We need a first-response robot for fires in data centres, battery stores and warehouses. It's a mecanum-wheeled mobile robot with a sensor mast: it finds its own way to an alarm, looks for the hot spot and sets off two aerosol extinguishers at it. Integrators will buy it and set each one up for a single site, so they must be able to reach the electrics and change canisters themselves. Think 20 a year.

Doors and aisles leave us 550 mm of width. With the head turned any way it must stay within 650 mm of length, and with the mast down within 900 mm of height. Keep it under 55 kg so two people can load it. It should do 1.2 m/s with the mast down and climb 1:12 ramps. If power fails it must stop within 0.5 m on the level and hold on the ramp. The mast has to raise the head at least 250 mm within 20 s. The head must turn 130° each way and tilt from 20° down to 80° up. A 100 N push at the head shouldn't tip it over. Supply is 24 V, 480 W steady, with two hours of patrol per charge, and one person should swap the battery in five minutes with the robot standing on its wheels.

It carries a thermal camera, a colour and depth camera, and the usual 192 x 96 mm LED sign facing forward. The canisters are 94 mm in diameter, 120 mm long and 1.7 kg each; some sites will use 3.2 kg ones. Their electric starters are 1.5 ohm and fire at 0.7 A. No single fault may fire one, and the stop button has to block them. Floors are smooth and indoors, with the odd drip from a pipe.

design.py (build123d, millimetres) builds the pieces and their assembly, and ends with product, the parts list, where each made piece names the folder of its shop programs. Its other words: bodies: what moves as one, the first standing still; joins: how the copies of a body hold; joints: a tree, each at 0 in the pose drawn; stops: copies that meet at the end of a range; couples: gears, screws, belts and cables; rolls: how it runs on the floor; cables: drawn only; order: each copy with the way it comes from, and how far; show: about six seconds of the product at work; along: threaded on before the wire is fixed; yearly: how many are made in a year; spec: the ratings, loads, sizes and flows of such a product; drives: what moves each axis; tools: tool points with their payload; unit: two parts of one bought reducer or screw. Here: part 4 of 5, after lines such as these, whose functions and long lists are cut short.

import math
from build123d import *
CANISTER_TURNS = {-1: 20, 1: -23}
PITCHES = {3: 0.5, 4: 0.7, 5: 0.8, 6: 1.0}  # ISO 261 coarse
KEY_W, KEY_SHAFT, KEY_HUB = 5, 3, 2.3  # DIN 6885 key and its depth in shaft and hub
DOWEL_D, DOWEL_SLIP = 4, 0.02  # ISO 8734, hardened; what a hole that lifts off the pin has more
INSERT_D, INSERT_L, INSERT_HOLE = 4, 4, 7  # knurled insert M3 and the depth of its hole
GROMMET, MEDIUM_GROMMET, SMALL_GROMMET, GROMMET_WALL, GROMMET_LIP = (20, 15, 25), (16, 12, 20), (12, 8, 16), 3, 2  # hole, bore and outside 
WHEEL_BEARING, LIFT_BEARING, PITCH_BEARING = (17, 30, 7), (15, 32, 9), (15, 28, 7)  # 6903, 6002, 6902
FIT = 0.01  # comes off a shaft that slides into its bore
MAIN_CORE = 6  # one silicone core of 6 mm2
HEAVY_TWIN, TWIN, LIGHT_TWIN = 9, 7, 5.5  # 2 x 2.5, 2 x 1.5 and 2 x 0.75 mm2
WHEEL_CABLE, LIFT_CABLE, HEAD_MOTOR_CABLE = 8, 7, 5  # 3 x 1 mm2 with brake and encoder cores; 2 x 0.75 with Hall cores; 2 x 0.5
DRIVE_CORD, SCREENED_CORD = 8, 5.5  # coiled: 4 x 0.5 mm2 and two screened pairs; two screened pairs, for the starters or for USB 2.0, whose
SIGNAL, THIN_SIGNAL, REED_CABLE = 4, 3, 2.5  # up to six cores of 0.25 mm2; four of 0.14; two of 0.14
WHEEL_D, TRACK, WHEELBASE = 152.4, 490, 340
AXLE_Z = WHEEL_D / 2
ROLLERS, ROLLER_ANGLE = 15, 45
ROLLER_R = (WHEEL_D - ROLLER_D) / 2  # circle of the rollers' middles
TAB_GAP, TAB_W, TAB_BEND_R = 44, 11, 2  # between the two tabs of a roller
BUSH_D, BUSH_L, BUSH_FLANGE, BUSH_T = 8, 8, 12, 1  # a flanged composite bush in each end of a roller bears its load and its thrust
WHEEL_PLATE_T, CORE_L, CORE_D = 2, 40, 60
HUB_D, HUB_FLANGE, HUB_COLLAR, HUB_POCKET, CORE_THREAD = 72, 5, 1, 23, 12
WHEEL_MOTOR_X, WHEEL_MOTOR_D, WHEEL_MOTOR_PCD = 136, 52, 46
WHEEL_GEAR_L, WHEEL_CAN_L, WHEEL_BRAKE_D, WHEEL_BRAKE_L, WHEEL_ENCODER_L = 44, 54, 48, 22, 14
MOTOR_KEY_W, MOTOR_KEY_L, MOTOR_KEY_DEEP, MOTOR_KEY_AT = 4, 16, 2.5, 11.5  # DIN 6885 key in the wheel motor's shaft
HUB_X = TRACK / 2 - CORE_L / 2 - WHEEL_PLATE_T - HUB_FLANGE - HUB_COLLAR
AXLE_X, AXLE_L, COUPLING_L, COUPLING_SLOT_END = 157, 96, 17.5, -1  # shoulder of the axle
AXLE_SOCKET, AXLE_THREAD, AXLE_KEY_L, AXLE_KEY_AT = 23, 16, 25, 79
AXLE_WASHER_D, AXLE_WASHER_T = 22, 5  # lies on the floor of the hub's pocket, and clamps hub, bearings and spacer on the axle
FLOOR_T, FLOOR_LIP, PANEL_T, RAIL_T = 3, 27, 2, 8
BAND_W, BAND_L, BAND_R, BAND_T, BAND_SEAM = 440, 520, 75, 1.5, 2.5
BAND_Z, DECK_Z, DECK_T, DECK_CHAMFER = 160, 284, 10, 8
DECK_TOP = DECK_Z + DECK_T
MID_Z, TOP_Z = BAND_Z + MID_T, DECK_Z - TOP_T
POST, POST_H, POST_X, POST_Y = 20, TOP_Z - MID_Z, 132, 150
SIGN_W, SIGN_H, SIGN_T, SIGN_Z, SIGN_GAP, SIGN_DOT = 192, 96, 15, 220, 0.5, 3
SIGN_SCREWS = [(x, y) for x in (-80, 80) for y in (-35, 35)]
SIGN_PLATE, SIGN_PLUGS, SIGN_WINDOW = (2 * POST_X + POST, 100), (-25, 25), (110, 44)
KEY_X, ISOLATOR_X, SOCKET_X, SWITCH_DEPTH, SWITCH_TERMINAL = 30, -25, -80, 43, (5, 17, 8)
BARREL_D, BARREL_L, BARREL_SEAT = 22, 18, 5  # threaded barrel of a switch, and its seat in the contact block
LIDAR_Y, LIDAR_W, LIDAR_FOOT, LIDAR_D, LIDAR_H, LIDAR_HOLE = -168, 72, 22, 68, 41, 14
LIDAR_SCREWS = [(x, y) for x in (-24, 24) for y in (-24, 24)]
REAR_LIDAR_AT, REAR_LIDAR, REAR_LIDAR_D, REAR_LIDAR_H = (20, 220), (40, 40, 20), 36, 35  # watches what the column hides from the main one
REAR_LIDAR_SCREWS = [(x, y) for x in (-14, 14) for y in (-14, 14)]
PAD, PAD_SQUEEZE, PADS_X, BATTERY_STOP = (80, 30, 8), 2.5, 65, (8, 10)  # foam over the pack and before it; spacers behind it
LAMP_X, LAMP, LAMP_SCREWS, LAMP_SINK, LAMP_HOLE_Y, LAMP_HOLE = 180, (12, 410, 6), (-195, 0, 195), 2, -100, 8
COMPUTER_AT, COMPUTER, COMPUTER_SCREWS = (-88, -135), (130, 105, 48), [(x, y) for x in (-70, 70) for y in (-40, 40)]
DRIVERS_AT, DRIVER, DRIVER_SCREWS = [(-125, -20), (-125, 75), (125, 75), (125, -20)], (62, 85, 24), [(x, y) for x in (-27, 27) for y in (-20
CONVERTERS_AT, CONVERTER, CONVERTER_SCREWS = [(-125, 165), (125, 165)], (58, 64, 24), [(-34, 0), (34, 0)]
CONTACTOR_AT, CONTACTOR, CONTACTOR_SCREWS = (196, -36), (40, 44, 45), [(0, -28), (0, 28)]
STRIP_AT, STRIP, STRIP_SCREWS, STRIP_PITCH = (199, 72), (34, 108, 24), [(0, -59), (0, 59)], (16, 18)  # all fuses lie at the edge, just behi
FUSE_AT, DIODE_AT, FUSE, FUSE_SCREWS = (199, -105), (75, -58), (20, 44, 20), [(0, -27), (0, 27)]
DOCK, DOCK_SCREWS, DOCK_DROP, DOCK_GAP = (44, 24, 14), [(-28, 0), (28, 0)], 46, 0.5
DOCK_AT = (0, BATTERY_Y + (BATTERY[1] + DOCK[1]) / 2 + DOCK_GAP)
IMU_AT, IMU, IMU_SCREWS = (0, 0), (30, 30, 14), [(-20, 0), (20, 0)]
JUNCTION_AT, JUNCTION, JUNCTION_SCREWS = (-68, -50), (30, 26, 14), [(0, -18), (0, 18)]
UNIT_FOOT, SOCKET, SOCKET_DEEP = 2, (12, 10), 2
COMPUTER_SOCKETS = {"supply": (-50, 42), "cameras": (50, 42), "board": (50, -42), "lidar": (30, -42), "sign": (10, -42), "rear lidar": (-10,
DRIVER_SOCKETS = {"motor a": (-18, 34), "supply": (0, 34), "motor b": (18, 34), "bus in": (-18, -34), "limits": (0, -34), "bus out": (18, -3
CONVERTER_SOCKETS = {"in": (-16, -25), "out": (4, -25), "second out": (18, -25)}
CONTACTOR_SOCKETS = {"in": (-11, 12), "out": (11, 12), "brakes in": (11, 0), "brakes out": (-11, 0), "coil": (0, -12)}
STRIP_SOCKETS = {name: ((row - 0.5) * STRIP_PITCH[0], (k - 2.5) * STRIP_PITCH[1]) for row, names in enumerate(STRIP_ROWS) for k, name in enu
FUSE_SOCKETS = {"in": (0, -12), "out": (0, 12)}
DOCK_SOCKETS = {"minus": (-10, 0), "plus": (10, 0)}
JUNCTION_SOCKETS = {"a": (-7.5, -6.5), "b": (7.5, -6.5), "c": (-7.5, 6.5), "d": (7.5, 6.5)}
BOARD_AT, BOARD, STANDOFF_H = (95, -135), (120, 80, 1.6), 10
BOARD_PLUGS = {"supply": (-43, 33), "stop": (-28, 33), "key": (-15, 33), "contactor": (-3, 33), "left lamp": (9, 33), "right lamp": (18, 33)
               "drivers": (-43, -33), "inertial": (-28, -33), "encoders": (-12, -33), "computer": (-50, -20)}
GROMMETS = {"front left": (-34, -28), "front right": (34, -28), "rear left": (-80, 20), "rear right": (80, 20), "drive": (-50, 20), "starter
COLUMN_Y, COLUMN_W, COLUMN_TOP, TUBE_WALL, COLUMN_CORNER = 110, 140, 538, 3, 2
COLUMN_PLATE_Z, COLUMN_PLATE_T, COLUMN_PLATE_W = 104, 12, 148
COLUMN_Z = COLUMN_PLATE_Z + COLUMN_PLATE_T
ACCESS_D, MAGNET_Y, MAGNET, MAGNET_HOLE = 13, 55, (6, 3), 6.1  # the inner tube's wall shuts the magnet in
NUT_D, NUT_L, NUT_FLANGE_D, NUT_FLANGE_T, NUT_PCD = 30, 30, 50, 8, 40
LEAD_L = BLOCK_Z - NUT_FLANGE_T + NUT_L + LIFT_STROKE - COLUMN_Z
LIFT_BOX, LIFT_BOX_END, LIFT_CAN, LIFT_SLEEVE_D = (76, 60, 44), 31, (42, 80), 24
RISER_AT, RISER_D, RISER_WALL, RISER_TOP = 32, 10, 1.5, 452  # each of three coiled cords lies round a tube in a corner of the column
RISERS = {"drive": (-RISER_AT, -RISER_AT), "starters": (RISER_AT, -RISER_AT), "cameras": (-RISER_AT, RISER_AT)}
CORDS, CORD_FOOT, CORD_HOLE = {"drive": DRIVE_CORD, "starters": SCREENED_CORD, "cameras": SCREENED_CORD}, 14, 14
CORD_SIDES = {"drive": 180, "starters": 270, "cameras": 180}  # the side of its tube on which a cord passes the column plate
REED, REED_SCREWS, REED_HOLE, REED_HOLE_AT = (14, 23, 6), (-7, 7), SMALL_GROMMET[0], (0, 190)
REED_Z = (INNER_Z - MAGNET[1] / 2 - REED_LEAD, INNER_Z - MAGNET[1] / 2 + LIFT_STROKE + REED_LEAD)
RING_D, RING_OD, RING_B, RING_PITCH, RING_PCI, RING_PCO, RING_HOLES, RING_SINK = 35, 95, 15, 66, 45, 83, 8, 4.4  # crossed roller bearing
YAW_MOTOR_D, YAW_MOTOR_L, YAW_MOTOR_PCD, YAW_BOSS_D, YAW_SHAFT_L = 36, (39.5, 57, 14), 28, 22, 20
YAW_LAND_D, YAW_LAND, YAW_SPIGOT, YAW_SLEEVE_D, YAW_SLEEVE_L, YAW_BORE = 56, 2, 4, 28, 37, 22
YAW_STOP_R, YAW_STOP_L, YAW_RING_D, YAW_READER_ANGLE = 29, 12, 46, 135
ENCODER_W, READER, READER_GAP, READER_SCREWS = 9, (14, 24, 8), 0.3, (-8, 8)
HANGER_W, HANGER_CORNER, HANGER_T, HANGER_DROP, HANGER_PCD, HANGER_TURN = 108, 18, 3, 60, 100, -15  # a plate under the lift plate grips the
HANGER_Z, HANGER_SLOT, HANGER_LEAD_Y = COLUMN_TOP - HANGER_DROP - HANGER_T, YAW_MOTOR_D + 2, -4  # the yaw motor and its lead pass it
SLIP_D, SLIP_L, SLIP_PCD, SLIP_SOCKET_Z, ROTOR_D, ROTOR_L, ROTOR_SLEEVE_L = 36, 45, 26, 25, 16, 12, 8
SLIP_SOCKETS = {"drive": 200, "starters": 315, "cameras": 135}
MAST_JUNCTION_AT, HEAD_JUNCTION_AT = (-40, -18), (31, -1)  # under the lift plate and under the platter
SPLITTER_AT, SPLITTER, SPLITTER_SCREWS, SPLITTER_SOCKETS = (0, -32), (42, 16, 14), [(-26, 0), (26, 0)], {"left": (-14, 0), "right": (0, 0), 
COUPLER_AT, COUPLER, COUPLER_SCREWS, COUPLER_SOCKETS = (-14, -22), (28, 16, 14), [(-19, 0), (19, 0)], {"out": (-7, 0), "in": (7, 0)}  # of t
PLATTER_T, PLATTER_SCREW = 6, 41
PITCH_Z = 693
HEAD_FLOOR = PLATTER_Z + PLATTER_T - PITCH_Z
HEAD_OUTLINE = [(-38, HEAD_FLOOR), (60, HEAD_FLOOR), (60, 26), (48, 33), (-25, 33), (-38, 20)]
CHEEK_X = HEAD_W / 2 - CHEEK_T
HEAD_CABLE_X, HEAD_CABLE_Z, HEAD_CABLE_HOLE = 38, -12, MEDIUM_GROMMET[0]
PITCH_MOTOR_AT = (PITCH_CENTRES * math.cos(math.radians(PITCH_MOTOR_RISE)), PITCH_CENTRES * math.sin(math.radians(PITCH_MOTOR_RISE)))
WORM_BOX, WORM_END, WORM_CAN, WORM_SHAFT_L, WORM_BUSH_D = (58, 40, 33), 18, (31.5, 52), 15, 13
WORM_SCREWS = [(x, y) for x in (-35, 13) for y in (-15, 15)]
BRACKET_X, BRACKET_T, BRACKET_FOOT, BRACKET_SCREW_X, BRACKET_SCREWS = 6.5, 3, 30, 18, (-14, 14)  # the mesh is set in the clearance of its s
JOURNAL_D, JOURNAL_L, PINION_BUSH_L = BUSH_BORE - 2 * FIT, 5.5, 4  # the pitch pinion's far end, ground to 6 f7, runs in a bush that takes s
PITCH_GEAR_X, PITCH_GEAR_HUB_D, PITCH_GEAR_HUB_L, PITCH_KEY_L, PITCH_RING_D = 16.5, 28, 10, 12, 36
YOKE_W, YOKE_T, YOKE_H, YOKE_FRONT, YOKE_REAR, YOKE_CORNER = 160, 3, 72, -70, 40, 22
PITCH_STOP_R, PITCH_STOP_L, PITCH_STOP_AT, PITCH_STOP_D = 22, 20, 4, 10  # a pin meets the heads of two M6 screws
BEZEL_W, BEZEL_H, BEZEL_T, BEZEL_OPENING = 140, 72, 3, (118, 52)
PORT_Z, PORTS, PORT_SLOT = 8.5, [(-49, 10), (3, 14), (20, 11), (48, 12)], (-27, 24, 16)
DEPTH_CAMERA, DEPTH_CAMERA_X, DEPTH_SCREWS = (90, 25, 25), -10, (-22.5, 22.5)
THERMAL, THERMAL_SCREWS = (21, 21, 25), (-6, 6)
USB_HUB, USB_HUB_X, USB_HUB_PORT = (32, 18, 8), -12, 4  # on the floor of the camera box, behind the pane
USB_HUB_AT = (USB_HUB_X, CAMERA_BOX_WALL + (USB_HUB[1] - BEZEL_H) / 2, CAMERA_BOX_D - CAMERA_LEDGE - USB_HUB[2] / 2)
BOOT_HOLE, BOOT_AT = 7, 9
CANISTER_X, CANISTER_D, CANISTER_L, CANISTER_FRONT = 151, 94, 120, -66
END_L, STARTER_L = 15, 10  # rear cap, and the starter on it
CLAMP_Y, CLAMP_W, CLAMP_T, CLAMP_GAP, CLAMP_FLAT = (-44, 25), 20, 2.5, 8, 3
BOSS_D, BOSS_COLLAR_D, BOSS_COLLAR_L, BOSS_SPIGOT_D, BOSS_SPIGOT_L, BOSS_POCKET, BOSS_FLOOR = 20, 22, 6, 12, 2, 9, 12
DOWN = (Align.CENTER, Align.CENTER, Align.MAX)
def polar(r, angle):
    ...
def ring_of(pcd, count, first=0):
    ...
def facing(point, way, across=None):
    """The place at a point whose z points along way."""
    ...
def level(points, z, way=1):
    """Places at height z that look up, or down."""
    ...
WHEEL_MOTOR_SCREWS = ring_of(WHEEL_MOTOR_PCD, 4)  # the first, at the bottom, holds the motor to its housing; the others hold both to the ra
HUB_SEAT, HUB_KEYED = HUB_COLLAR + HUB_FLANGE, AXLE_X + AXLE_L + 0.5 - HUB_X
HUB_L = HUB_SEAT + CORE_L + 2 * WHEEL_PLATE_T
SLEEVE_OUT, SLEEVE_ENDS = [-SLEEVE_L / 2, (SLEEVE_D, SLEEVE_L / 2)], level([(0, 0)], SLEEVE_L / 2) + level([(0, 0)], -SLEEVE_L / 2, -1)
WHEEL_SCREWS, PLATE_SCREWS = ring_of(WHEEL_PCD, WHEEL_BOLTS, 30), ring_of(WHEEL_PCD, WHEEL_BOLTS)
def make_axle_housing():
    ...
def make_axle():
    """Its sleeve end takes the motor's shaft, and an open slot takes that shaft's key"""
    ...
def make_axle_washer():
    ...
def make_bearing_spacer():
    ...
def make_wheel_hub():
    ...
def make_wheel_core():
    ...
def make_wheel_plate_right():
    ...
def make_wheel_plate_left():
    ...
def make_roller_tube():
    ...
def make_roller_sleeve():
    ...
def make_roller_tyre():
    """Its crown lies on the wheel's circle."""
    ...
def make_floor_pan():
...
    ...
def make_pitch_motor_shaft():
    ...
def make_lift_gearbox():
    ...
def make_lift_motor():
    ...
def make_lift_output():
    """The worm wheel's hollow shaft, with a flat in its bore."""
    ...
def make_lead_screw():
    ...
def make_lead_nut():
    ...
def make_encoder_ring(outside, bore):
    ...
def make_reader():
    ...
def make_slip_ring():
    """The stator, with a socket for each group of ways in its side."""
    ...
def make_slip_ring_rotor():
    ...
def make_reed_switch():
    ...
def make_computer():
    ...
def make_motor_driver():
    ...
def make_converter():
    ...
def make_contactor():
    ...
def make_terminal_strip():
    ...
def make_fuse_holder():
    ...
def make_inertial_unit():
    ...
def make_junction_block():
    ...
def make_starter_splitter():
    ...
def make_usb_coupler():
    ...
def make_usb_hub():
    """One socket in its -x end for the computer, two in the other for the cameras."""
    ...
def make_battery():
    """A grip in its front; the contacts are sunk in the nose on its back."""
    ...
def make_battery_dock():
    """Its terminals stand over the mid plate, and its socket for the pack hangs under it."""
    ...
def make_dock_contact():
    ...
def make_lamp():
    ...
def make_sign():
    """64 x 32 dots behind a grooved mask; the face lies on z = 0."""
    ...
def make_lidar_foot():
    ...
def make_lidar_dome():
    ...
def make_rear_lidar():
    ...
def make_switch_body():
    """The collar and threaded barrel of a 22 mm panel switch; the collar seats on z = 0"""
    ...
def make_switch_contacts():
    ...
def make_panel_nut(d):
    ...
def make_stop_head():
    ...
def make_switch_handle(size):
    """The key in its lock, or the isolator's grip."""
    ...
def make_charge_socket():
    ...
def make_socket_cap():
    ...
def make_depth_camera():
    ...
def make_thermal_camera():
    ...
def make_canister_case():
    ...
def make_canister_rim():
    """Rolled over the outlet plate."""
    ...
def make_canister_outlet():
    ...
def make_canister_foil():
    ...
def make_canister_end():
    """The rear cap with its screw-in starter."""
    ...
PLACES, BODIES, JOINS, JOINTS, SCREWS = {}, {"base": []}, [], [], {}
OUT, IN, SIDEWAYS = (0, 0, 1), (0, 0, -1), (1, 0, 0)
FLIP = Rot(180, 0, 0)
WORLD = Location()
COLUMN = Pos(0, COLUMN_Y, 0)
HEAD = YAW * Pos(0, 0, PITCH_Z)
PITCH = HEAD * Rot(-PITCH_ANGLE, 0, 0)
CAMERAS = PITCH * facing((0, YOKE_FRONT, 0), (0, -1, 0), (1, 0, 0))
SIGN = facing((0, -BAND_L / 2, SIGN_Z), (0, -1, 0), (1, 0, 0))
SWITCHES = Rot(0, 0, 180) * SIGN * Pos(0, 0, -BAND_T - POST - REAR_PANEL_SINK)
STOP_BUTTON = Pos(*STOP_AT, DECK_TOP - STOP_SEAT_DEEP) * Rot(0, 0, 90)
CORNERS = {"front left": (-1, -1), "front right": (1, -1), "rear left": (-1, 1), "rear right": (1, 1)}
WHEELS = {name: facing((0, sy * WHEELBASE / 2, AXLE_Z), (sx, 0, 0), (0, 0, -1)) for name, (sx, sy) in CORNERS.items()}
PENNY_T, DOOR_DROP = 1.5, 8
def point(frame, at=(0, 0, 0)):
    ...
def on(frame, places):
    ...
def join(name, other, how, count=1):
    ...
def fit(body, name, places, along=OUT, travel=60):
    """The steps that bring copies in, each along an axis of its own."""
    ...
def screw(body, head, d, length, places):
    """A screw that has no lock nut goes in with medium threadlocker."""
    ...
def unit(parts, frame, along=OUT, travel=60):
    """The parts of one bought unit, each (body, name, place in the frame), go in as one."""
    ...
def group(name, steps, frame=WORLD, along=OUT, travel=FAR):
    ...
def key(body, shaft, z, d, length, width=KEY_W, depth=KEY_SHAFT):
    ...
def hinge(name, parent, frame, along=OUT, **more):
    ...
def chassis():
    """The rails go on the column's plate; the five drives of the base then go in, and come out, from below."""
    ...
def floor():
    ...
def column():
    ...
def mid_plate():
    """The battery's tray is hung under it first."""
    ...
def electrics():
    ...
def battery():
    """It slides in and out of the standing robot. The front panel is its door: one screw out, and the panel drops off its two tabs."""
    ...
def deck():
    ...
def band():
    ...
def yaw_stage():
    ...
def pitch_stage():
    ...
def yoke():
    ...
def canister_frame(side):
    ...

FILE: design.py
def canister(side):
    name, outward = "left" if side < 0 else "right", (side, 0, 0)
    clamps = [PITCH * facing((side * CANISTER_X, y, 0), (0, -1, 0), outward) for y in CLAMP_Y]
    steps = []
    for end, y, clamp in zip(("front", "rear"), CLAMP_Y, clamps):
        boss = PITCH * facing((side * YOKE_W / 2, y, 0), outward)
        steps += group(f"{name} {end} saddle", fit("pitch", "Clamp boss", [boss]) + fit("pitch", "Clamp inner half", [clamp], SIDEWAYS), clamp, SIDEWAYS, 60)
        join("Clamp boss", "Clamp inner half", "weld")
        steps += screw("pitch", "Cap", 5, 20, [boss * Pos(0, 0, BOSS_FLOOR)]) + fit("pitch", "Clamp liner", [clamp], SIDEWAYS)
        join("Clamp liner", "Clamp inner half", "glue")
    turn = Rot(0, 0, CANISTER_TURNS[side])
    steps += unit([("pitch", "Canister " + part, turn) for part in ("case", "rim", "outlet", "foil", "end")], canister_frame(side), outward, 120)
    for end, clamp in zip(("front", "rear"), clamps):
        outer = clamp * Rot(0, 0, 180)
        steps += group(f"{name} {end} strap", fit("pitch", "Clamp outer half", [outer]) + fit("pitch", "Clamp liner", [outer], SIDEWAYS), clamp, SIDEWAYS, 60)
        join("Clamp liner", "Clamp outer half", "glue")
        steps += screw("pitch", "Button", 5, 20, on(outer, EAR_SCREWS)) + fit("pitch", "Lock nut M5", on(clamp, EAR_SCREWS), OUT, 40)
    return steps


def wheel(corner):
    """Seen from above, the rollers of the four wheels make an X."""
    body, frame, hand = corner + " wheel", WHEELS[corner], math.prod(CORNERS[corner])
    hub, plate = frame * Pos(0, 0, HUB_X), "Wheel plate right" if hand > 0 else "Wheel plate left"
    steps = fit(body, "Wheel hub", [hub]) + fit(body, plate, [hub * Pos(0, 0, HUB_SEAT)])
    steps += fit(body, "Wheel core", [hub * Pos(0, 0, HUB_SEAT + WHEEL_PLATE_T)]) + screw(body, "Button", 5, 16, on(hub, level(WHEEL_SCREWS, HUB_COLLAR, -1)))
    steps += fit(body, plate, [hub * Pos(0, 0, HUB_L) * FLIP], IN) + screw(body, "Countersunk", 3, 12, on(hub, level(PLATE_SCREWS, HUB_L)))
    cos, sin = polar(1, ROLLER_ANGLE)
    for k in range(ROLLERS):
        name = f"{corner} roller {k + 1}"
        roller = frame * Rot(0, 0, 360 * k / ROLLERS) * facing((ROLLER_R, 0, TRACK / 2), (0, hand * sin, -cos), (1, 0, 0))
        tab = Pos(0, 0, TAB_GAP / 2 + WHEEL_PLATE_T)
        hinge(name, body, roller)
        parts = fit(name, "Roller sleeve", [roller]) + fit(name, "Roller tyre", [roller]) + fit(name, "Roller bush", on(roller, SLEEVE_ENDS), OUT, 15)
        join("Roller tyre", "Roller sleeve", "overmould")
        join("Roller bush", "Roller sleeve", "press", 2)
        parts += fit(body, "Roller tube", [roller * Pos(0, 0, -TAB_GAP / 2)])
        steps += group(name, parts, roller, SIDEWAYS, 30)
        steps += screw(body, "Cap", 4, 55, [roller * tab]) + fit(body, "Lock nut M4", [roller * FLIP * tab], OUT, 20)
    end = hub * Pos(0, 0, HUB_KEYED)
    return (key(body, frame * Pos(0, 0, AXLE_X), AXLE_KEY_AT, WHEEL_BEARING[0], AXLE_KEY_L) + group(body, steps, frame, OUT, 80)
            + fit(body, "Axle washer", [end]) + screw(body, "Cap", 6, 20, [end * Pos(0, 0, AXLE_WASHER_T)]))


ORDER = column() + chassis() + floor() + mid_plate() + electrics() + deck() + band() + yaw_stage() + pitch_stage() + yoke()
ORDER += [step for corner in CORNERS for step in wheel(corner)] + battery() + canister(-1) + canister(1)


BEND = 3.3  # least radius of a cable, in diameters
COIL_R, COIL_PITCH = 1.75, 1.5  # of a retractile cord, in diameters; at the lift's full height it is drawn out to 2.9 times its closed length
UNDER_PLATE, OVER_PLATE, REAR_WAY, SIDE_WAY = 75, 132, 220, 156  # where the leads run under the mid plate: two heights, a y and an x
PLUG_BACK = 26.5  # a wheel's lead leaves its plug straight


def rounded(d, legs):
    """Points and directions along a run with rounded corners. A leg is (body, frame, corners)."""
    corners = [(body, Vector(point(frame, p))) for body, frame, points in legs for p in points]
    corners = corners[:1] + [after for before, after in zip(corners, corners[1:]) if (after[1] - before[1]).length > FIT]
    ways = [(b - a).normalized() for (_, a), (_, b) in zip(corners, corners[1:])]
    through = [(*corners[0], ways[0])]
    for (body, corner), before, after in zip(corners[1:], ways, ways[1:]):
        back = BEND * d * math.tan(math.radians(before.get_angle(after) / 2))
        through += [(body, corner - before * back, before), (body, corner + after * back, after)] if back > FIT else []
    return [[body, [round(v, 2) for v in at], [round(v, 3) for v in along]] for body, at, along in through + [(*corners[-1], ways[-1])]]


def cable(d, colour, *legs):
    return {"d": d, "finish": colour + " rubber", "through": rounded(d, legs)}


def arch(start, end, z, via=()):
    """Corners from one socket, or hole, over to another at the height z."""
    return [start, *[(*p[:2], z) for p in (start, *via, end)], end]


def lead(d, colour, corners):
    return cable(d, colour, ("base", WORLD, corners))


def sockets(middle, size, offsets, z=MID_Z, up=1):
    """Where the leads end in a unit that stands on z, or hangs from it."""
    return {name: (middle[0] + x, middle[1] + up * y, z + up * (size[2] - SOCKET_DEEP)) for name, (x, y) in offsets.items()}


def terminal(switch, side):
    x, y, z = SWITCH_TERMINAL
    return point(switch, (side * x, y, z - SWITCH_DEPTH))

def base_cables():
    dock, strip, contactor = sockets(DOCK_AT, DOCK, DOCK_SOCKETS), sockets(STRIP_AT, STRIP, STRIP_SOCKETS), sockets(CONTACTOR_AT, CONTACTOR, CONTACTOR_SOCKETS)
    fuse, diode = (sockets(at, FUSE, FUSE_SOCKETS) for at in (FUSE_AT, DIODE_AT))
    computer, junction = sockets(COMPUTER_AT, COMPUTER, COMPUTER_SOCKETS), sockets(JUNCTION_AT, JUNCTION, JUNCTION_SOCKETS)
    left, head, lift, right = (sockets(at, DRIVER, DRIVER_SOCKETS) for at in DRIVERS_AT)
    twelve, five = (sockets(at, CONVERTER, CONVERTER_SOCKETS) for at in CONVERTERS_AT)
    board = {name: (BOARD_AT[0] + x, BOARD_AT[1] + y, MID_Z + STANDOFF_H + BOARD[2]) for name, (x, y) in BOARD_PLUGS.items()}
    hole = {name: (*at, MID_Z) for name, at in GROMMETS.items()}
    isolator, key_switch, charge = SWITCHES * Pos(ISOLATOR_X, 0), SWITCHES * Pos(KEY_X, 0), point(SWITCHES, (SOCKET_X, 0, -14))
    data, power = (point(SIGN, (x, 0, -SIGN_T - 8)) for x in SIGN_PLUGS)
    stop = terminal(STOP_BUTTON, 1)
    brakes = [point(Pos(*contactor["brakes out"]), (x, 0, 0)) for x in (-3, 3)]  # side by side in one terminal; a wheel driver takes its brake supply where the others have their limit inputs
    runs = [  # diameter, colour, the two ends, the height at which it crosses the bay, and its corners there
        (MAIN_CORE, "red", dock["plus"], fuse["in"], 203), (MAIN_CORE, "red", fuse["out"], terminal(isolator, -1), 258, [(75, 185)]),
        (MAIN_CORE, "red", terminal(isolator, 1), strip["24 V"], 257, [(60, 210)]), (MAIN_CORE, "black", dock["minus"], strip["0 V"], 227),
        (MAIN_CORE, "red", strip["contactor"], contactor["in"], 231), (MAIN_CORE, "red", contactor["out"], strip["drive bus"], 235),
        (HEAVY_TWIN, "grey", strip["left wheels"], left["supply"], 229, [(-80, -10)]), (HEAVY_TWIN, "grey", strip["right wheels"], right["supply"], 215, [(145, 55)]),
        (LIGHT_TWIN, "grey", strip["head"], head["supply"], 227, [(120, 50), (-45, 5), (-75, 40)]), (LIGHT_TWIN, "grey", strip["lift"], lift["supply"], 208),
        (LIGHT_TWIN, "grey", strip["brakes"], contactor["brakes in"], 258), (LIGHT_TWIN, "grey", brakes[0], left["limits"], 234), (LIGHT_TWIN, "grey", brakes[1], right["limits"], 244),
        (TWIN, "grey", strip["12 V"], twelve["in"], 238, [(-35, -30)]), (LIGHT_TWIN, "grey", strip["5 V"], five["in"], 226),
        (LIGHT_TWIN, "grey", charge, diode["in"], charge[2], [(charge[0], 200), (185, 70)]), (LIGHT_TWIN, "grey", diode["out"], strip["charge"], 205),
        (TWIN, "yellow", twelve["out"], computer["supply"], 246), (TWIN, "yellow", twelve["second out"], board["supply"], 246, [(-85, 30)]),
        (TWIN, "yellow", power, five["out"], power[2], [(power[0], -150)]), (SIGNAL, "yellow", stop, board["stop"], stop[2], [(-110, stop[1]), (-115, 80)]),
        (THIN_SIGNAL, "yellow", terminal(key_switch, -1), board["key"], 249, [(75, 205)]), (SIGNAL, "yellow", board["contactor"], contactor["coil"], 221),
        (SIGNAL, "blue", computer["board"], board["computer"], 226), (THIN_SIGNAL, "blue", board["inertial"], (*IMU_AT, MID_Z + IMU[2] - SOCKET_DEEP), 188),
        (THIN_SIGNAL, "blue", board["drivers"], right["bus in"], 196), (THIN_SIGNAL, "blue", right["bus out"], lift["bus out"], 210),
        (THIN_SIGNAL, "blue", lift["bus in"], head["bus out"], 195, [(55, 15)]), (THIN_SIGNAL, "blue", head["bus in"], left["bus in"], 221),
        (SIGNAL, "blue", board["encoders"], junction["b"], 234), (HEAD_MOTOR_CABLE, "black", head["motor a"], junction["a"], 211),
        (HEAD_MOTOR_CABLE, "black", head["motor b"], junction["c"], 204), (THIN_SIGNAL, "black", board["left lamp"], (-LAMP_X, LAMP_HOLE_Y, BAND_Z), 255),
        (THIN_SIGNAL, "black", board["right lamp"], (LAMP_X, LAMP_HOLE_Y, BAND_Z), 191), (SIGNAL, "blue", (0, LIDAR_Y, DECK_TOP), computer["lidar"], 255),
        (THIN_SIGNAL, "blue", data, computer["sign"], data[2], [(data[0], -225)]),
        (THIN_SIGNAL, "blue", (*REAR_LIDAR_AT, DECK_TOP), computer["rear lidar"], 270, [(88, 205), (88, 0)]),  # over all the others
    ]
    cables = [lead(d, colour, arch(*way_over)) for d, colour, *way_over in runs]
    wheel_ways = {"front left": (left["motor b"], 212, [(-60, 0)]), "front right": (right["motor a"], 212), "rear left": (left["motor a"], 227), "rear right": (right["motor b"], 217)}
    for corner, (sx, sy) in CORNERS.items():
        x, y = sx * (WHEEL_MOTOR_X - WHEEL_GEAR_L - WHEEL_CAN_L - WHEEL_BRAKE_L - WHEEL_ENCODER_L / 2), sy * WHEELBASE / 2 + 0.49 * WHEEL_BRAKE_D
        front = [(x, y + PLUG_BACK, AXLE_Z), (*GROMMETS[corner], AXLE_Z)]
        rear = [(x, REAR_WAY, AXLE_Z), (x, REAR_WAY, OVER_PLATE), (GROMMETS[corner][0], REAR_WAY, OVER_PLATE), (*GROMMETS[corner], OVER_PLATE)]
        cables.append(lead(WHEEL_CABLE, "black", [(x, y, AXLE_Z), *(front if sy < 0 else rear), *arch(hole[corner], *wheel_ways[corner])]))
    x, z = LIFT_BOX[0] - LIFT_BOX_END + LIFT_CAN[1] + 7, COLUMN_PLATE_Z - LIFT_BOX[2] / 2 - 1
    under = [(x, COLUMN_Y, z), (SIDE_WAY, COLUMN_Y, z), (SIDE_WAY, GROMMETS["lift"][1], z), (*GROMMETS["lift"], z)]
    cables.append(lead(LIFT_CABLE, "black", under + arch(hole["lift"], lift["motor a"], 209)))
    (x, z), y = REED_HOLE_AT, COLUMN_Y + COLUMN_W / 2 - TUBE_WALL - REED[2] / 2
    plug_x, plug_y, plug_z = lift["limits"]
    for reed_z, s in zip(REED_Z, (1, -1)):  # side by side; both leads end in one plug
        a = 1.5 * s
        inside = [(0, y, reed_z + s * REED[1] / 2), (0, y, reed_z + s * 15), (x + a, y - 2.5, z - s * 15), (x + a, y - 2.5, z), (x + a, y + 20 - a, z)]
        outside = [(85 - a, y + 20 - a, z), (85 - a, 100, z + 8), (85 - a, plug_y - a, z + 8), (plug_x, plug_y - a, z + 8), (plug_x, plug_y - a, plug_z)]
        cables.append(lead(REED_CABLE, "grey", inside + outside))
    mast = sockets(MAST_JUNCTION_AT, JUNCTION, JUNCTION_SOCKETS, COLUMN_TOP, -1)
    return cables + [coiled_cord("drive", "black", arch(hole["drive"], junction["d"], 203), [(*RISERS["drive"], HANGER_Z + 15), (*mast["c"][:2], mast["c"][2] - 10), mast["c"]]),
                     coiled_cord("starters", "red", arch(hole["starters"], board["starters"], 193, [(115, -40)]), into_slip_ring("starters", RISERS["starters"])),
                     coiled_cord("cameras", "blue", arch(hole["cameras"], computer["cameras"], 228), into_slip_ring("cameras", RISERS["cameras"]), [(GROMMETS["cameras"][0], COLUMN_Y)])]


def into_slip_ring(name, place):
    """From over a place on the hanger into one of the stator's sockets."""
    z = HANGER_Z + HANGER_T + SLIP_SOCKET_Z
    return [(*place, z), (*polar(SLIP_D / 2 - SOCKET_DEEP, SLIP_SOCKETS[name]), z)]


def coiled_cord(name, colour, in_bay, on_lift, via=()):
    """From the bay to its bush in the column plate, in coils round its tube, and through its bush in the hanger."""
    d, (x, y), (foot_x, foot_y) = CORDS[name], RISERS[name], CORD_FEET[name]
    foot = (foot_x, COLUMN_Y + foot_y, COLUMN_Z)
    through = rounded(d, [("base", WORLD, in_bay[::-1] + arch(in_bay[0], foot, UNDER_PLATE, via))])
    rise, first = COIL_PITCH * d / 4, COLUMN_Z + 2 * d
    quarters = int((RISER_TOP - first) / rise)
    for k in range(quarters + 1):
        angle = CORD_SIDES[name] + 90 * (k + 1)
        at = Vector(x, COLUMN_Y + y, first + k * rise) + Vector(*polar(COIL_R * d, angle))
        along = Vector(*polar(COIL_R * 2 * math.pi, angle + 90), COIL_PITCH).normalized()
        through.append(["base" if k < quarters / 2 else "lift", [round(v, 2) for v in at], [round(v, 3) for v in along]])
    return {"d": d, "finish": colour + " rubber", "through": through + rounded(d, [("lift", COLUMN, [(x, y, HANGER_Z - 5), *on_lift])])}


def mast_cables():
    """Under the lift plate."""
    mast = sockets(MAST_JUNCTION_AT, JUNCTION, JUNCTION_SOCKETS, COLUMN_TOP, -1)
    x, y, z = point(Pos(*YAW_MOTOR_AT, COLUMN_TOP), (0, -0.49 * YAW_MOTOR_D, YAW_MOTOR_L[2] / 2 - sum(YAW_MOTOR_L)))
    runs = [(HEAD_MOTOR_CABLE, "black", [(x, y, z), *arch((*HANGER_LEAD_AT, z), mast["d"], mast["d"][2] - BEND * HEAD_MOTOR_CABLE, [(5, -32)])]),
            (THIN_SIGNAL, "blue", arch((*polar(YAW_READER_R, YAW_READER_ANGLE), COLUMN_TOP - READER[2]), mast["a"], mast["a"][2] - 12)),
            (SCREENED_CORD, "black", [mast["b"], *into_slip_ring("drive", mast["b"][:2])])]
    return [cable(d, colour, ("lift", COLUMN, corners)) for d, colour, corners in runs]


def head_cables():
    """Two of the rotor's leads lie in loops in the drum, so that they are plugged in with the platter lifted off; the third is plugged in on top of it."""
    platter = HEAD_FLOOR - PLATTER_T
    junction, splitter = sockets(HEAD_JUNCTION_AT, JUNCTION, JUNCTION_SOCKETS, platter, -1), sockets(SPLITTER_AT, SPLITTER, SPLITTER_SOCKETS, platter, -1)
    coupler = sockets(COUPLER_AT, COUPLER, COUPLER_SOCKETS, HEAD_FLOOR)
    rotor = [(*at, HANGER_Z + HANGER_T + SLIP_L + ROTOR_L - PITCH_Z) for at in ring_of(7, 3, 30)]
    motor = (BRACKET_X - WORM_BOX[2] / 2 + 7, PITCH_MOTOR_AT[0], PITCH_MOTOR_AT[1] + WORM_END - WORM_BOX[0] - WORM_CAN[1] - 3.5)
    encoder = (READER[2] / 2 - CHEEK_X, PITCH_READER_Y, -READER[1] / 2)
    runs = [(SCREENED_CORD, "black", arch(rotor[0], junction["d"], -80, [(-10, -45), (30, -36)])), (SCREENED_CORD, "red", arch(rotor[2], splitter["in"], -98, [(-54, -22), (-11, -48)])),
            (SIGNAL, "blue", [rotor[1], (*rotor[1][:2], -95), *arch((-18, 8, -60), coupler["in"], -17)]),
            (HEAD_MOTOR_CABLE, "black", arch(motor, junction["b"], motor[2], [(9, motor[1])])),
            (THIN_SIGNAL, "blue", [encoder, (*encoder[:2], -21), *arch((7, 10, -71), junction["a"], -71)])]
    cables = [cable(d, colour, ("yaw", HEAD, corners)) for d, colour, corners in runs]
    rear, upper, lower = HEAD_OUTLINE[1][0], HEAD_CABLE_Z + 2.5, HEAD_CABLE_Z - 2.5
    inside = {-1: arch(splitter["left"], (-27, -9, -55), -75) + [(-HEAD_CABLE_X, 31, upper)],
              1: arch(splitter["right"], (0, -2, -36), -75) + [(HEAD_CABLE_X, 10, -36), (HEAD_CABLE_X, 48, upper)]}
    for s in (-1, 1):
        starter = [(s * CANISTER_X, CANISTER_FRONT + CANISTER_L + STARTER_L + y, 0) for y in (70, 0)]
        cables.append(cable(SIGNAL, "red", ("yaw", HEAD, inside[s] + [(s * HEAD_CABLE_X, rear + 75, upper)]), ("pitch", PITCH, starter)))
    inside = arch(coupler["out"], (-32, 25, -17), -17) + [(-HEAD_CABLE_X, 45, lower)]
    loop = [(-HEAD_CABLE_X, rear + 17, lower), (-90, rear + 17, -26), (-92, -32, -30), (-85, -32, -61), (-106, -54, -61), (-102, -57, -38), (-97, -60, -15)]  # hangs free beside the yoke
    (x, y, z), end, beside = USB_HUB_AT, USB_HUB[0] / 2 - SOCKET_DEEP, DEPTH_CAMERA_X - DEPTH_CAMERA[0] / 2 - 1
    boot = [(-BEZEL_W / 2 - 28, PORT_Z, BOOT_AT), (beside, PORT_Z, BOOT_AT), (beside, y, z), (x - end, y, z)]
    cables.append(cable(SIGNAL, "black", ("yaw", HEAD, inside + loop), ("pitch", CAMERAS, boot)))
    for at, height, port in ((PORTS[2][0], DEPTH_CAMERA[1], y + USB_HUB_PORT), (THERMAL_X, THERMAL[1], y - USB_HUB_PORT)):
        cables.append(cable(THIN_SIGNAL, "black", ("pitch", CAMERAS, [(at, PORT_Z - height / 2, z), (at, port, z), (x + end, port, z)])))
    return cables


# ================================================================ materials and bought pieces
ALLOY, SHEET_ALLOY, PROFILE_ALLOY, STAINLESS, STEEL = "aluminium 6061-T6", "aluminium 5052-H32", "aluminium 6063-T6", "stainless steel 304", "steel C45"
BLACK, ANODISED, BRIGHT = "black paint", "black anodised", "aluminium"
MADE = {
    "Floor pan": (SHEET_ALLOY, BLACK), "Side rail right": (ALLOY, ANODISED), "Side rail left": (ALLOY, ANODISED), "End panel": (SHEET_ALLOY, BLACK), "Mid plate": (SHEET_ALLOY, BRIGHT), "Post": (ALLOY, BRIGHT),
    "Top plate": (SHEET_ALLOY, BRIGHT), "Deck": ("phenolic laminate", "#4a4c54 paint"), "Band half": (STAINLESS, "stainless steel"), "Sign plate": (SHEET_ALLOY, BRIGHT),
    "Rear panel": (SHEET_ALLOY, BLACK), "Battery tray": (SHEET_ALLOY, BRIGHT), "Collar": ("PA12", "black plastic"), "Collar gasket": ("silicone", "black rubber"), "Control board": ("FR4", "green plastic"),
    "Axle housing": (ALLOY, BRIGHT), "Axle": (STEEL, "blackened steel"), "Axle washer": (STEEL, "blackened steel"), "Bearing spacer": (ALLOY, BRIGHT), "Wheel hub": (ALLOY, BRIGHT), "Wheel core": (ALLOY, BRIGHT),
    "Wheel plate right": (STAINLESS, "stainless steel"), "Wheel plate left": (STAINLESS, "stainless steel"), "Roller tube": (STAINLESS, "stainless steel"), "Roller sleeve": (ALLOY, BRIGHT), "Roller tyre": ("rubber NBR", "black rubber"),
    "Column plate": (ALLOY, BRIGHT), "Outer tube": (PROFILE_ALLOY, BRIGHT), "Inner tube": (PROFILE_ALLOY, BRIGHT), "Cable tube": (PROFILE_ALLOY, BRIGHT),
    "Slide block": (ALLOY, BRIGHT), "Slide pad": ("acetal (POM)", "black plastic"), "Guide strip": ("acetal (POM)", "black plastic"), "Bearing cover": (SHEET_ALLOY, BRIGHT), "Thrust collar": (STEEL, "blackened steel"),
    "Lift plate": (ALLOY, BRIGHT), "Cord hanger": (SHEET_ALLOY, BRIGHT), "Cap": (ALLOY, ANODISED), "Yaw gear": (STEEL, "blackened steel"), "Pinion": (STEEL, "blackened steel"), "Drum": (ALLOY, BRIGHT), "Platter": (ALLOY, ANODISED),
    "Cheek right": (ALLOY, ANODISED), "Cheek left": (ALLOY, ANODISED), "Head cover": ("PA12", "black plastic"), "Motor bracket": (SHEET_ALLOY, BRIGHT),
    "Pitch shaft": (STEEL, "blackened steel"), "Pitch gear": (STEEL, "blackened steel"), "Pitch hub": (ALLOY, BRIGHT), "Yoke": (STAINLESS, "stainless steel"),
    "Camera box": ("PA12", "black plastic"), "Pane": ("acrylic", "black plastic"), "Bezel": (SHEET_ALLOY, BRIGHT),
    "Clamp inner half": (STAINLESS, "stainless steel"), "Clamp outer half": (STAINLESS, "stainless steel"), "Clamp boss": (STAINLESS, "stainless steel"),
    "Pitch pinion": (STEEL, "blackened steel"), "Pinion bracket": (SHEET_ALLOY, BRIGHT),
}


def threads(d, places, depth, male=False, pitch=None):
    return [{"male": male, "d": d, "pitch": pitch or PITCHES[d], "from": point(at), "to": point(at, (0, 0, -depth))} for at in places]


def bought(name, material, finish, grams, tapped=None, **more):
    return {"bought": name, "material": material, "finish": finish, "grams": grams, **({"threads": tapped} if tapped else {}), **more}


WHEEL_DRIVE = "brushless planetary gear motor 52 mm, 24 V 100 W, 18:1, 175 rpm, 4.5 N m, keyed shaft 12 mm, with encoder and spring-applied brake 24 V 0.15 N m"
YAW_DRIVE = "planetary gear motor 36 mm with side plug, 24 V, 100:1, 60 rpm, 3 N m"
PITCH_DRIVE = "self-locking worm gear motor with plug, 24 V 12 W, 30 rpm, 1.8 N m, gearbox 58 x 40"
LIFT_DRIVE = "worm gear motor 24 V 60 W, 300 rpm, 1.2 N m, hollow shaft 12 mm, through-bolted, Hall sensors"
SPINDLE = "lead screw Tr20 x 4 with end machined to 15 and bronze flange nut"
YAW_BEARING = "bolted crossed roller bearing 35 x 95 x 15, static 22.3 kN"
SLIP_RING = "slip ring 36 x 45, 12 ways of 24 V 3 A in two screened groups and one USB 2.0 channel, keyed sockets on the stator, leads with plugs on the rotor"
LIDAR = "2D lidar 360 degrees, 25 m, 5 V 2 W, USB"
BATTERY_DOCK = "blind-mate battery connector, 2 blades, 60 A, with covered terminals"
CANISTER = "condensed aerosol fire extinguishing generator, 94 x 120, electric starter 1.5 ohm, fires at 0.7 A"
STOP = "emergency stop switch for a 22 mm hole, mushroom head 40, 2 NC, 24 V 3 A"
KEY_SWITCH = "key switch for a 22 mm hole, two positions, 1 NO, 24 V 3 A"
ISOLATOR = "rotary battery isolator switch 22 mm, 48 V 50 A"
ENCODER_SCREW = facing((0, 0, ENCODER_W / 2), (1, 0, 0))
SWITCH_THREAD = threads(BARREL_D, [WORLD], BARREL_L, True, 1.5)
BLOCK_THREAD = threads(BARREL_D, [Pos(0, 0, BARREL_SEAT - BARREL_L)], BARREL_SEAT, pitch=1.5)
BOUGHT = {
    "Wheel gearbox": bought(WHEEL_DRIVE, "steel", "steel", 560, threads(4, level(WHEEL_MOTOR_SCREWS, 0), 12)),
    "Wheel motor": bought(WHEEL_DRIVE, "steel", "black paint", 570),
    "Wheel brake": bought(WHEEL_DRIVE, "steel", "zinc steel", 230),
    "Wheel motor shaft": bought(WHEEL_DRIVE, "steel", "steel", 22),
    "Lift gearbox": bought(LIFT_DRIVE, "aluminium", "aluminium", 480),
    "Lift motor": bought(LIFT_DRIVE, "steel", "black paint", 520),
    "Lift output": bought(LIFT_DRIVE, "steel", "steel", 100),
    "Lead screw": bought(SPINDLE, "steel", "steel", 760, threads(6, level([(0, 0)], LEAD_L), 17)),
    "Lead nut": bought(SPINDLE, "phosphor bronze", "bronze", 190, threads(5, level(NUT_SCREWS, 0), NUT_FLANGE_T)),
    "Yaw gearbox": bought(YAW_DRIVE, "steel", "steel", 182, threads(3, level(YAW_MOTOR_SCREWS, 0), 7)),
    "Yaw motor": bought(YAW_DRIVE, "steel", "zinc steel", 227),
    "Yaw motor shaft": bought(YAW_DRIVE, "steel", "steel", 11),
    "Pitch gearbox": bought(PITCH_DRIVE, "zinc", "zinc", 230, threads(4, level(WORM_SCREWS, 0), 6)),
    "Pitch motor": bought(PITCH_DRIVE, "steel", "zinc steel", 160),
    "Pitch motor shaft": bought(PITCH_DRIVE, "steel", "steel", 19),
    **{f"{name} bearing {ring} ring": {"bought": "BEARING " + number} for name, number in (("Wheel", "6903"), ("Lift", "6002"), ("Pitch", "6902")) for ring in ("inner", "outer")},
    "Yaw bearing outer ring": bought(YAW_BEARING, "steel", "steel", 371),
    "Yaw bearing inner ring": bought(YAW_BEARING, "steel", "steel", 249, threads(4, level(GEAR_RING_SCREWS + DRUM_RING_SCREWS, RING_B), RING_B)),
    "Yaw encoder ring": bought("magnetic encoder ring 46 x 28, absolute, with set screw hub", "aluminium", "dark grey plastic", 30, threads(3, [ENCODER_SCREW * Pos(0, 0, YAW_RING_D / 2)], (YAW_RING_D - YAW_SLEEVE_D) / 2)),
    "Pitch encoder ring": bought("magnetic encoder ring 36 x 15, absolute, with set screw hub", "aluminium", "dark grey plastic", 24, threads(3, [ENCODER_SCREW * Pos(0, 0, PITCH_RING_D / 2)], (PITCH_RING_D - PITCH_BEARING[0]) / 2)),
    "Encoder reader": bought("absolute magnetic encoder read head, 5 V 30 mA, RS-485", "PA6", "black plastic", 6),
    "Slip ring": bought(SLIP_RING, "aluminium", "black anodised", 85, threads(3, level(SLIP_SCREWS, 0, -1), 6)),
    "Slip ring rotor": bought(SLIP_RING, "aluminium", "aluminium", 25),
    "Rotor sleeve": bought("silicone sleeve, bore 16, outside 22, 8 long", "silicone", "black rubber", 1.7),
    "Reed switch": bought("reed limit switch, flange case with M3 inserts, 1 NC, 24 V 0.5 A", "PA6", "black plastic", 4, threads(3, level([(0, y) for y in REED_SCREWS], REED[2]), REED[2])),
    "Magnet": {"bought": "MAGNET 6x3"},
    "Battery": bought("slide-in lithium-ion battery pack 24 V 20 Ah, 60 A, with BMS protection and thermistor", "ABS", "black plastic", 3100),
    "Battery dock": bought(BATTERY_DOCK, "PA6", "black plastic", 53),
    "Dock contact": bought(BATTERY_DOCK, "copper", "copper", 1),
    "Computer": bought("fanless embedded computer 12 V 25 W, with Wi-Fi and USB 3 ports of 5 V 0.9 A", "aluminium", "dark grey paint", 780),
    "Wheel driver": bought("two-channel brushless motor driver 24 V 2 x 15 A, encoder inputs, two brake outputs with a supply input of their own, serial bus", "aluminium", "black paint", 150),
    "Motor driver": bought("two-channel DC motor driver 24 V 2 x 15 A, settable current limits, encoder and limit inputs, serial bus", "aluminium", "black paint", 150),
    "Converter 12 V": bought("DC-DC converter 24 V to 12 V 10 A, current-limited", "aluminium", "aluminium", 150),
    "Converter 5 V": bought("DC-DC converter 24 V to 5 V 10 A, current-limited", "aluminium", "aluminium", 150),
    "Contactor": bought("DC contactor 48 V 50 A, coil 12 V 3 W, with an auxiliary contact, 1 NO, 24 V 5 A", "PA6", "black plastic", 130),
    "Terminal strip": bought("covered power distribution block, 60 A, two banks and a minus bar, with eight blade fuses 32 V of 5 to 20 A", "PA6", "grey plastic", 130),
    "Fuse holder": bought("covered fuse holder with MIDI fuse 32 V 50 A", "PA6", "black plastic", 35),
    "Charge diode": bought("ideal diode module 60 V 10 A, two poles in and out", "aluminium", "black paint", 25),
    "Inertial unit": bought("inertial measurement unit, 9 axes, 5 V 40 mA, serial", "aluminium", "red paint", 25),
    "Junction block": bought("junction block with four keyed sockets, up to 8 ways, 24 V 3 A", "PA6", "grey plastic", 16),
    "Starter splitter": bought("screened splitter with three keyed sockets, 6 ways to twice 3, 24 V 3 A", "PA6", "red plastic", 14),
    "USB coupler": bought("screened USB 2.0 coupler with two latching sockets", "PA6", "blue plastic", 10),
    "USB hub": bought("embedded USB 2.0 hub, two ports, latching sockets, 5 V 0.2 W, self-adhesive", "PA6", "black plastic", 6),
    "Lamp": bought("LED light bar in an aluminium channel, blue, 12 V 4 W, 410 mm", "aluminium", "#19b4ff plastic", 45),
    "Sign": bought("LED matrix module P3, 64 x 32, 192 x 96, 5 V 12 W, with serial controller", "PC", "#14181c plastic", 190, threads(3, level(SIGN_SCREWS, -POST - BAND_T, -1), 8)),
    "Lidar foot": bought(LIDAR, "ABS", "black plastic", 120, threads(3, level(LIDAR_SCREWS, 0, -1), 8)),
    "Lidar dome": bought(LIDAR, "PC", "black plastic", 65),
    "Rear lidar": bought("compact 2D lidar 360 degrees, 12 m, 5 V 1 W, USB, 40 x 40 x 35", "ABS", "black plastic", 50, threads(3, level(REAR_LIDAR_SCREWS, 0, -1), 8)),
    "Depth camera": bought("colour and depth camera 90 x 25 x 25, 640 x 480, USB 2.0 lead, 5 V 2 W", "aluminium", "#23232b paint", 72, threads(3, level([(x, 0) for x in DEPTH_SCREWS], 0, -1), 5)),
    "Thermal camera": bought("thermal camera core 21 x 21, USB 2.0 lead, 5 V 0.5 W", "aluminium", "#23232b paint", 20, threads(3, level([(0, y) for y in THERMAL_SCREWS], 0, -1), 5)),
    "Stop body": bought(STOP, "PA6", "yellow plastic", 14, SWITCH_THREAD),
    "Stop head": bought(STOP, "PA6", "red plastic", 18),
    "Stop contacts": bought(STOP, "PA6", "black plastic", 28, BLOCK_THREAD),
    "Key switch body": bought(KEY_SWITCH, "zinc", "chrome", 30, SWITCH_THREAD),
    "Key": bought(KEY_SWITCH, "brass", "chrome", 14),
    "Key switch contacts": bought(KEY_SWITCH, "PA6", "black plastic", 24, BLOCK_THREAD),
    "Isolator body": bought(ISOLATOR, "PA6", "black plastic", 14, SWITCH_THREAD),
    "Isolator grip": bought(ISOLATOR, "PA6", "red plastic", 6),
    "Isolator contacts": bought(ISOLATOR, "PA6", "black plastic", 45, BLOCK_THREAD),
    **{name + " nut": bought(switch, "PA6", "black plastic", 2, threads(BARREL_D, [Pos(0, 0, -PANEL_T)], 6, pitch=1.5)) for name, switch in (("Stop", STOP), ("Key switch", KEY_SWITCH), ("Isolator", ISOLATOR))},
    "Charge socket": bought("panel socket GX16, 2 female contacts, 7 A", "zinc", "chrome", 14, threads(16, [WORLD], 14, True, 1)),
    "Socket nut": bought("panel nut M16 x 1", "zinc", "chrome", 7, threads(16, [Pos(0, 0, -PANEL_T)], 6, pitch=1)),
    "Socket cap": bought("rubber dust cap for a GX16 socket", "rubber", "black rubber", 2),
    "Canister case": bought(CANISTER, "steel", "#a3261c paint", 1400),
    "Canister rim": bought(CANISTER, "stainless steel", "stainless steel", 80),
    "Canister outlet": bought(CANISTER, "steel", "#55575b paint", 65),
    "Canister foil": bought(CANISTER, "aluminium", "aluminium", 5),
    "Canister end": bought(CANISTER, "stainless steel", "stainless steel", 150),
    "Lock nut M4": {"bought": "ISO10511 M4"},
    "Lock nut M5": {"bought": "ISO7040 M5"},
    "Clinch nut": {"bought": "CLINCH M5"},
    "Insert": {"bought": "INSERT M3x4"},
    "Dowel 4x12": bought("hardened dowel pin 4 m6 x 12, steel, ISO 8734", "hardened steel, 60 HRC", "steel", 1.2),
    "Dowel 4x20": bought("hardened dowel pin 4 m6 x 20, steel, ISO 8734", "hardened steel, 60 HRC", "steel", 2),
    "Key 4x16": bought("parallel key DIN6885 A 4 x 4 x 16, steel C45", "steel", "steel", 1.9),
    "Key 5x12": bought("parallel key DIN6885 A 5 x 5 x 12, steel C45", "steel", "steel", 2.1),
    "Key 5x25": bought("parallel key DIN6885 A 5 x 5 x 25, steel C45", "steel", "steel", 4.7),
    "Circlip": bought("shaft circlip DIN 471 15 x 1, groove 14.3 x 1.1", "spring steel", "blackened steel", 0.7, flexible=True),
    "Roller bush": bought("flanged composite bush 6 x 8 x 8, flange 12", "mild steel strip with sintered bronze and PTFE lining", "tin-plated steel", 1.79),
    "Pinion bush": bought("flanged composite bush 6 x 8 x 4, flange 12", "mild steel strip with sintered bronze and PTFE lining", "tin-plated steel", 1.13),
    "Stop washer": bought("large or penny washer M6, 25 x 1.5, zinc steel", "steel", "zinc steel", 5.4),
    "Standoff": bought("male-female hexagon standoff M3 x 10 + 6, 5.5 across flats, brass", "brass", "brass", 2.2, threads(3, [WORLD], 6, True) + threads(3, level([(0, 0)], STANDOFF_H), 6)),
    "Long standoff": bought("brass pillar 60 long, 7 across flats, tapped M4 at both ends", "brass", "brass", 19, threads(4, level([(0, 0)], HANGER_DROP) + level([(0, 0)], 0, -1), 10)),
    "Battery stop": bought("aluminium round spacer M4 x 10, threaded, outside 8", "aluminium", "aluminium", 1, threads(4, level([(0, 0)], BATTERY_STOP[1]), BATTERY_STOP[1])),
    "Battery pad": bought("self-adhesive EPDM foam tape 30 x 8, 80 long", "foam", "black rubber", 3),
    "Clamp liner": bought("silicone channel profile for a pipe clamp's band of 20 x 2.5, cut to length", "silicone", "black rubber", 16),
    "Grommet": bought("rubber grommet for a 20 mm hole, 20 x 15, 3 mm panel", "rubber", "black rubber", 2.2),
    "Medium grommet": bought("rubber grommet for a 16 mm hole, 16 x 12, 3 mm panel", "rubber", "black rubber", 1.5),
    "Small grommet": bought("rubber grommet for a 12 mm hole, 12 x 8, 3 mm panel", "rubber", "black rubber", 1),
    "Cable bush": bought("split push-in strain relief bush for a 14 mm hole, cable 8 mm", "rubber", "black rubber", 1.5),
    "Small cable bush": bought("split push-in strain relief bush for a 14 mm hole, cable 5.5 mm", "rubber", "black rubber", 1.8),
    "Cable boot": bought("strain relief grommet for a 7 mm hole, cable 4 mm", "rubber", "black rubber", 1),
}


def copies(name, piece):
    return [at * piece for at in PLACES[name]]


if __name__ == "__main__":
    assembly = Compound(children=[
        *copies("Floor pan", make_floor_pan()),  # Floor pan
        *copies("Side rail right", make_side_rail_right()),  # Side rail right
        *copies("Side rail left", make_side_rail_left()),  # Side rail left
        *copies("End panel", make_end_panel()),  # End panel
        *copies("Mid plate", make_mid_plate()),  # Mid plate
        *copies("Post", make_post()),  # Post
        *copies("Top plate", make_top_plate()),  # Top plate
        *copies("Deck", make_deck()),  # Deck
        *copies("Band half", make_band_half()),  # Band half
        *copies("Sign plate", make_sign_plate()),  # Sign plate
        *copies("Rear panel", make_rear_panel()),  # Rear panel

        *copies("Battery tray", make_battery_tray()),  # Battery tray
        *copies("Collar", make_collar()),  # Collar
        *copies("Collar gasket", make_collar_gasket()),  # Collar gasket
        *copies("Control board", make_control_board()),  # Control board
        *copies("Axle housing", make_axle_housing()),  # Axle housing
        *copies("Axle", make_axle()),  # Axle
        *copies("Axle washer", make_axle_washer()),  # Axle washer
        *copies("Bearing spacer", make_bearing_spacer()),  # Bearing spacer
        *copies("Wheel hub", make_wheel_hub()),  # Wheel hub
        *copies("Wheel core", make_wheel_core()),  # Wheel core
        *copies("Wheel plate right", make_wheel_plate_right()),  # Wheel plate right
        *copies("Wheel plate left", make_wheel_plate_left()),  # Wheel plate left
        *copies("Roller tube", make_roller_tube()),  # Roller tube
        *copies("Roller sleeve", make_roller_sleeve()),  # Roller sleeve
        *copies("Roller tyre", make_roller_tyre()),  # Roller tyre
        *copies("Column plate", make_column_plate()),  # Column plate
        *copies("Outer tube", make_outer_tube()),  # Outer tube
        *copies("Inner tube", make_inner_tube()),  # Inner tube
        *copies("Cable tube", make_cable_tube()),  # Cable tube
        *copies("Slide block", make_slide_block()),  # Slide block
        *copies("Slide pad", make_slide_pad()),  # Slide pad
        *copies("Guide strip", make_guide_strip()),  # Guide strip
        *copies("Bearing cover", make_bearing_cover()),  # Bearing cover
        *copies("Thrust collar", make_thrust_collar()),  # Thrust collar
        *copies("Lift plate", make_lift_plate()),  # Lift plate
        *copies("Cord hanger", make_cord_hanger()),  # Cord hanger
        *copies("Cap", make_cap()),  # Cap
        *copies("Yaw gear", make_yaw_gear()),  # Yaw gear
        *copies("Pinion", make_pinion()),  # Pinion
        *copies("Drum", make_drum()),  # Drum
        *copies("Platter", make_platter()),  # Platter
        *copies("Cheek right", make_cheek_right()),  # Cheek right
        *copies("Cheek left", make_cheek_left()),  # Cheek left
        *copies("Head cover", make_head_cover()),  # Head cover
        *copies("Motor bracket", make_motor_bracket()),  # Motor bracket
        *copies("Pitch pinion", make_pitch_pinion()),  # Pitch pinion
        *copies("Pinion bracket", make_pinion_bracket()),  # Pinion bracket
        *copies("Pitch shaft", make_pitch_shaft()),  # Pitch shaft
        *copies("Pitch gear", make_pitch_gear()),  # Pitch gear
        *copies("Pitch hub", make_pitch_hub()),  # Pitch hub
        *copies("Yoke", make_yoke()),  # Yoke
        *copies("Camera box", make_camera_box()),  # Camera box
        *copies("Pane", make_pane()),  # Pane
        *copies("Bezel", make_bezel()),  # Bezel
        *copies("Clamp inner half", make_clamp_inner()),  # Clamp inner half
        *copies("Clamp outer half", make_clamp_outer()),  # Clamp outer half
        *copies("Clamp boss", make_clamp_boss()),  # Clamp boss
        *copies("Wheel gearbox", make_wheel_gearbox()),  # Wheel gearbox
        *copies("Wheel motor", make_wheel_motor()),  # Wheel motor
        *copies("Wheel brake", make_wheel_brake()),  # Wheel brake
        *copies("Wheel motor shaft", make_wheel_motor_shaft()),  # Wheel motor shaft
        *copies("Lift gearbox", make_lift_gearbox()),  # Lift gearbox
        *copies("Lift motor", make_lift_motor()),  # Lift motor
        *copies("Lift output", make_lift_output()),  # Lift output
        *copies("Lead screw", make_lead_screw()),  # Lead screw
        *copies("Lead nut", make_lead_nut()),  # Lead nut
        *copies("Yaw gearbox", make_yaw_gearbox()),  # Yaw gearbox
        *copies("Yaw motor", make_yaw_motor()),  # Yaw motor
        *copies("Yaw motor shaft", make_yaw_motor_shaft()),  # Yaw motor shaft
        *copies("Pitch gearbox", make_pitch_gearbox()),  # Pitch gearbox
        *copies("Pitch motor", make_pitch_motor()),  # Pitch motor
        *copies("Pitch motor shaft", make_pitch_motor_shaft()),  # Pitch motor shaft
        *copies("Wheel bearing inner ring", make_bearing_ring(WHEEL_BEARING, False)),  # Wheel bearing inner ring
        *copies("Wheel bearing outer ring", make_bearing_ring(WHEEL_BEARING, True)),  # Wheel bearing outer ring
        *copies("Lift bearing inner ring", make_bearing_ring(LIFT_BEARING, False)),  # Lift bearing inner ring
        *copies("Lift bearing outer ring", make_bearing_ring(LIFT_BEARING, True)),  # Lift bearing outer ring
        *copies("Pitch bearing inner ring", make_bearing_ring(PITCH_BEARING, False)),  # Pitch bearing inner ring
        *copies("Pitch bearing outer ring", make_bearing_ring(PITCH_BEARING, True)),  # Pitch bearing outer ring
        *copies("Yaw bearing outer ring", make_yaw_bearing_outer()),  # Yaw bearing outer ring
        *copies("Yaw bearing inner ring", make_yaw_bearing_inner()),  # Yaw bearing inner ring
        *copies("Yaw encoder ring", make_encoder_ring(YAW_RING_D, YAW_SLEEVE_D)),  # Yaw encoder ring
        *copies("Pitch encoder ring", make_encoder_ring(PITCH_RING_D, PITCH_BEARING[0])),  # Pitch encoder ring
        *copies("Encoder reader", make_reader()),  # Encoder reader
        *copies("Slip ring", make_slip_ring()),  # Slip ring
        *copies("Slip ring rotor", make_slip_ring_rotor()),  # Slip ring rotor
        *copies("Rotor sleeve", make_ring(YAW_BORE - 0.05, ROTOR_D - 0.3, ROTOR_SLEEVE_L)),  # Rotor sleeve
        *copies("Reed switch", make_reed_switch()),  # Reed switch
        *copies("Magnet", make_ring(MAGNET[0], 0, MAGNET[1])),  # Magnet
        *copies("Battery", make_battery()),  # Battery
        *copies("Battery dock", make_battery_dock()),  # Battery dock
        *copies("Dock contact", make_dock_contact()),  # Dock contact
        *copies("Computer", make_computer()),  # Computer
        *copies("Wheel driver", make_motor_driver()),  # Wheel driver
        *copies("Motor driver", make_motor_driver()),  # Motor driver
        *copies("Converter 12 V", make_converter()),  # Converter 12 V
        *copies("Converter 5 V", make_converter()),  # Converter 5 V
        *copies("Contactor", make_contactor()),  # Contactor
        *copies("Terminal strip", make_terminal_strip()),  # Terminal strip
        *copies("Fuse holder", make_fuse_holder()),  # Fuse holder
        *copies("Charge diode", make_fuse_holder()),  # Charge diode
        *copies("Inertial unit", make_inertial_unit()),  # Inertial unit
        *copies("Junction block", make_junction_block()),  # Junction block
        *copies("Starter splitter", make_starter_splitter()),  # Starter splitter
        *copies("USB coupler", make_usb_coupler()),  # USB coupler
        *copies("USB hub", make_usb_hub()),  # USB hub
        *copies("Lamp", make_lamp()),  # Lamp
        *copies("Sign", make_sign()),  # Sign
        *copies("Lidar foot", make_lidar_foot()),  # Lidar foot
        *copies("Lidar dome", make_lidar_dome()),  # Lidar dome
        *copies("Rear lidar", make_rear_lidar()),  # Rear lidar
        *copies("Depth camera", make_depth_camera()),  # Depth camera
        *copies("Thermal camera", make_thermal_camera()),  # Thermal camera
        *copies("Stop body", make_switch_body()),  # Stop body
        *copies("Stop head", make_stop_head()),  # Stop head
        *copies("Stop contacts", make_switch_contacts()),  # Stop contacts
        *copies("Key switch body", make_switch_body()),  # Key switch body
        *copies("Key", make_switch_handle((2.5, 22, 20))),  # Key
        *copies("Key switch contacts", make_switch_contacts()),  # Key switch contacts
        *copies("Isolator body", make_switch_body()),  # Isolator body
        *copies("Isolator grip", make_switch_handle((7, 26, 14))),  # Isolator grip
        *copies("Isolator contacts", make_switch_contacts()),  # Isolator contacts
        *copies("Stop nut", make_panel_nut(BARREL_D)),  # Stop nut
        *copies("Key switch nut", make_panel_nut(BARREL_D)),  # Key switch nut
        *copies("Isolator nut", make_panel_nut(BARREL_D)),  # Isolator nut
        *copies("Charge socket", make_charge_socket()),  # Charge socket
        *copies("Socket nut", make_panel_nut(16)),  # Socket nut
        *copies("Socket cap", make_socket_cap()),  # Socket cap
        *copies("Canister case", make_canister_case()),  # Canister case
        *copies("Canister rim", make_canister_rim()),  # Canister rim
        *copies("Canister outlet", make_canister_outlet()),  # Canister outlet
        *copies("Canister foil", make_canister_foil()),  # Canister foil
        *copies("Canister end", make_canister_end()),  # Canister end
        *copies("Lock nut M4", make_lock_nut(4)),  # Lock nut M4
        *copies("Lock nut M5", make_lock_nut(5)),  # Lock nut M5
        *copies("Clinch nut", make_clinch_nut()),  # Clinch nut
        *copies("Insert", make_ring(INSERT_D, 3, INSERT_L, DOWN)),  # Insert
        *copies("Dowel 4x12", make_ring(DOWEL_D, 0, YAW_STOP_L)),  # Dowel 4x12
        *copies("Dowel 4x20", make_ring(DOWEL_D, 0, PITCH_STOP_L)),  # Dowel 4x20
        *copies("Key 4x16", make_key(MOTOR_KEY_W, MOTOR_KEY_L)),  # Key 4x16
        *copies("Key 5x12", make_key(KEY_W, PITCH_KEY_L)),  # Key 5x12
        *copies("Key 5x25", make_key(KEY_W, AXLE_KEY_L)),  # Key 5x25
        *copies("Circlip", make_circlip()),  # Circlip
        *copies("Roller bush", make_flanged_bush(BUSH_L)),  # Roller bush
        *copies("Pinion bush", make_flanged_bush(PINION_BUSH_L)),  # Pinion bush
        *copies("Stop washer", make_ring(25, 6.4, PENNY_T)),  # Stop washer
        *copies("Standoff", make_standoff()),  # Standoff
        *copies("Long standoff", make_long_standoff()),  # Long standoff
        *copies("Battery stop", make_ring(BATTERY_STOP[0], 4, BATTERY_STOP[1])),  # Battery stop
        *copies("Battery pad", make_battery_pad()),  # Battery pad
        *copies("Clamp liner", make_clamp_liner()),  # Clamp liner
        *copies("Grommet", make_grommet(*GROMMET)),  # Grommet
        *copies("Medium grommet", make_grommet(*MEDIUM_GROMMET)),  # Medium grommet
        *copies("Small grommet", make_grommet(*SMALL_GROMMET)),  # Small grommet
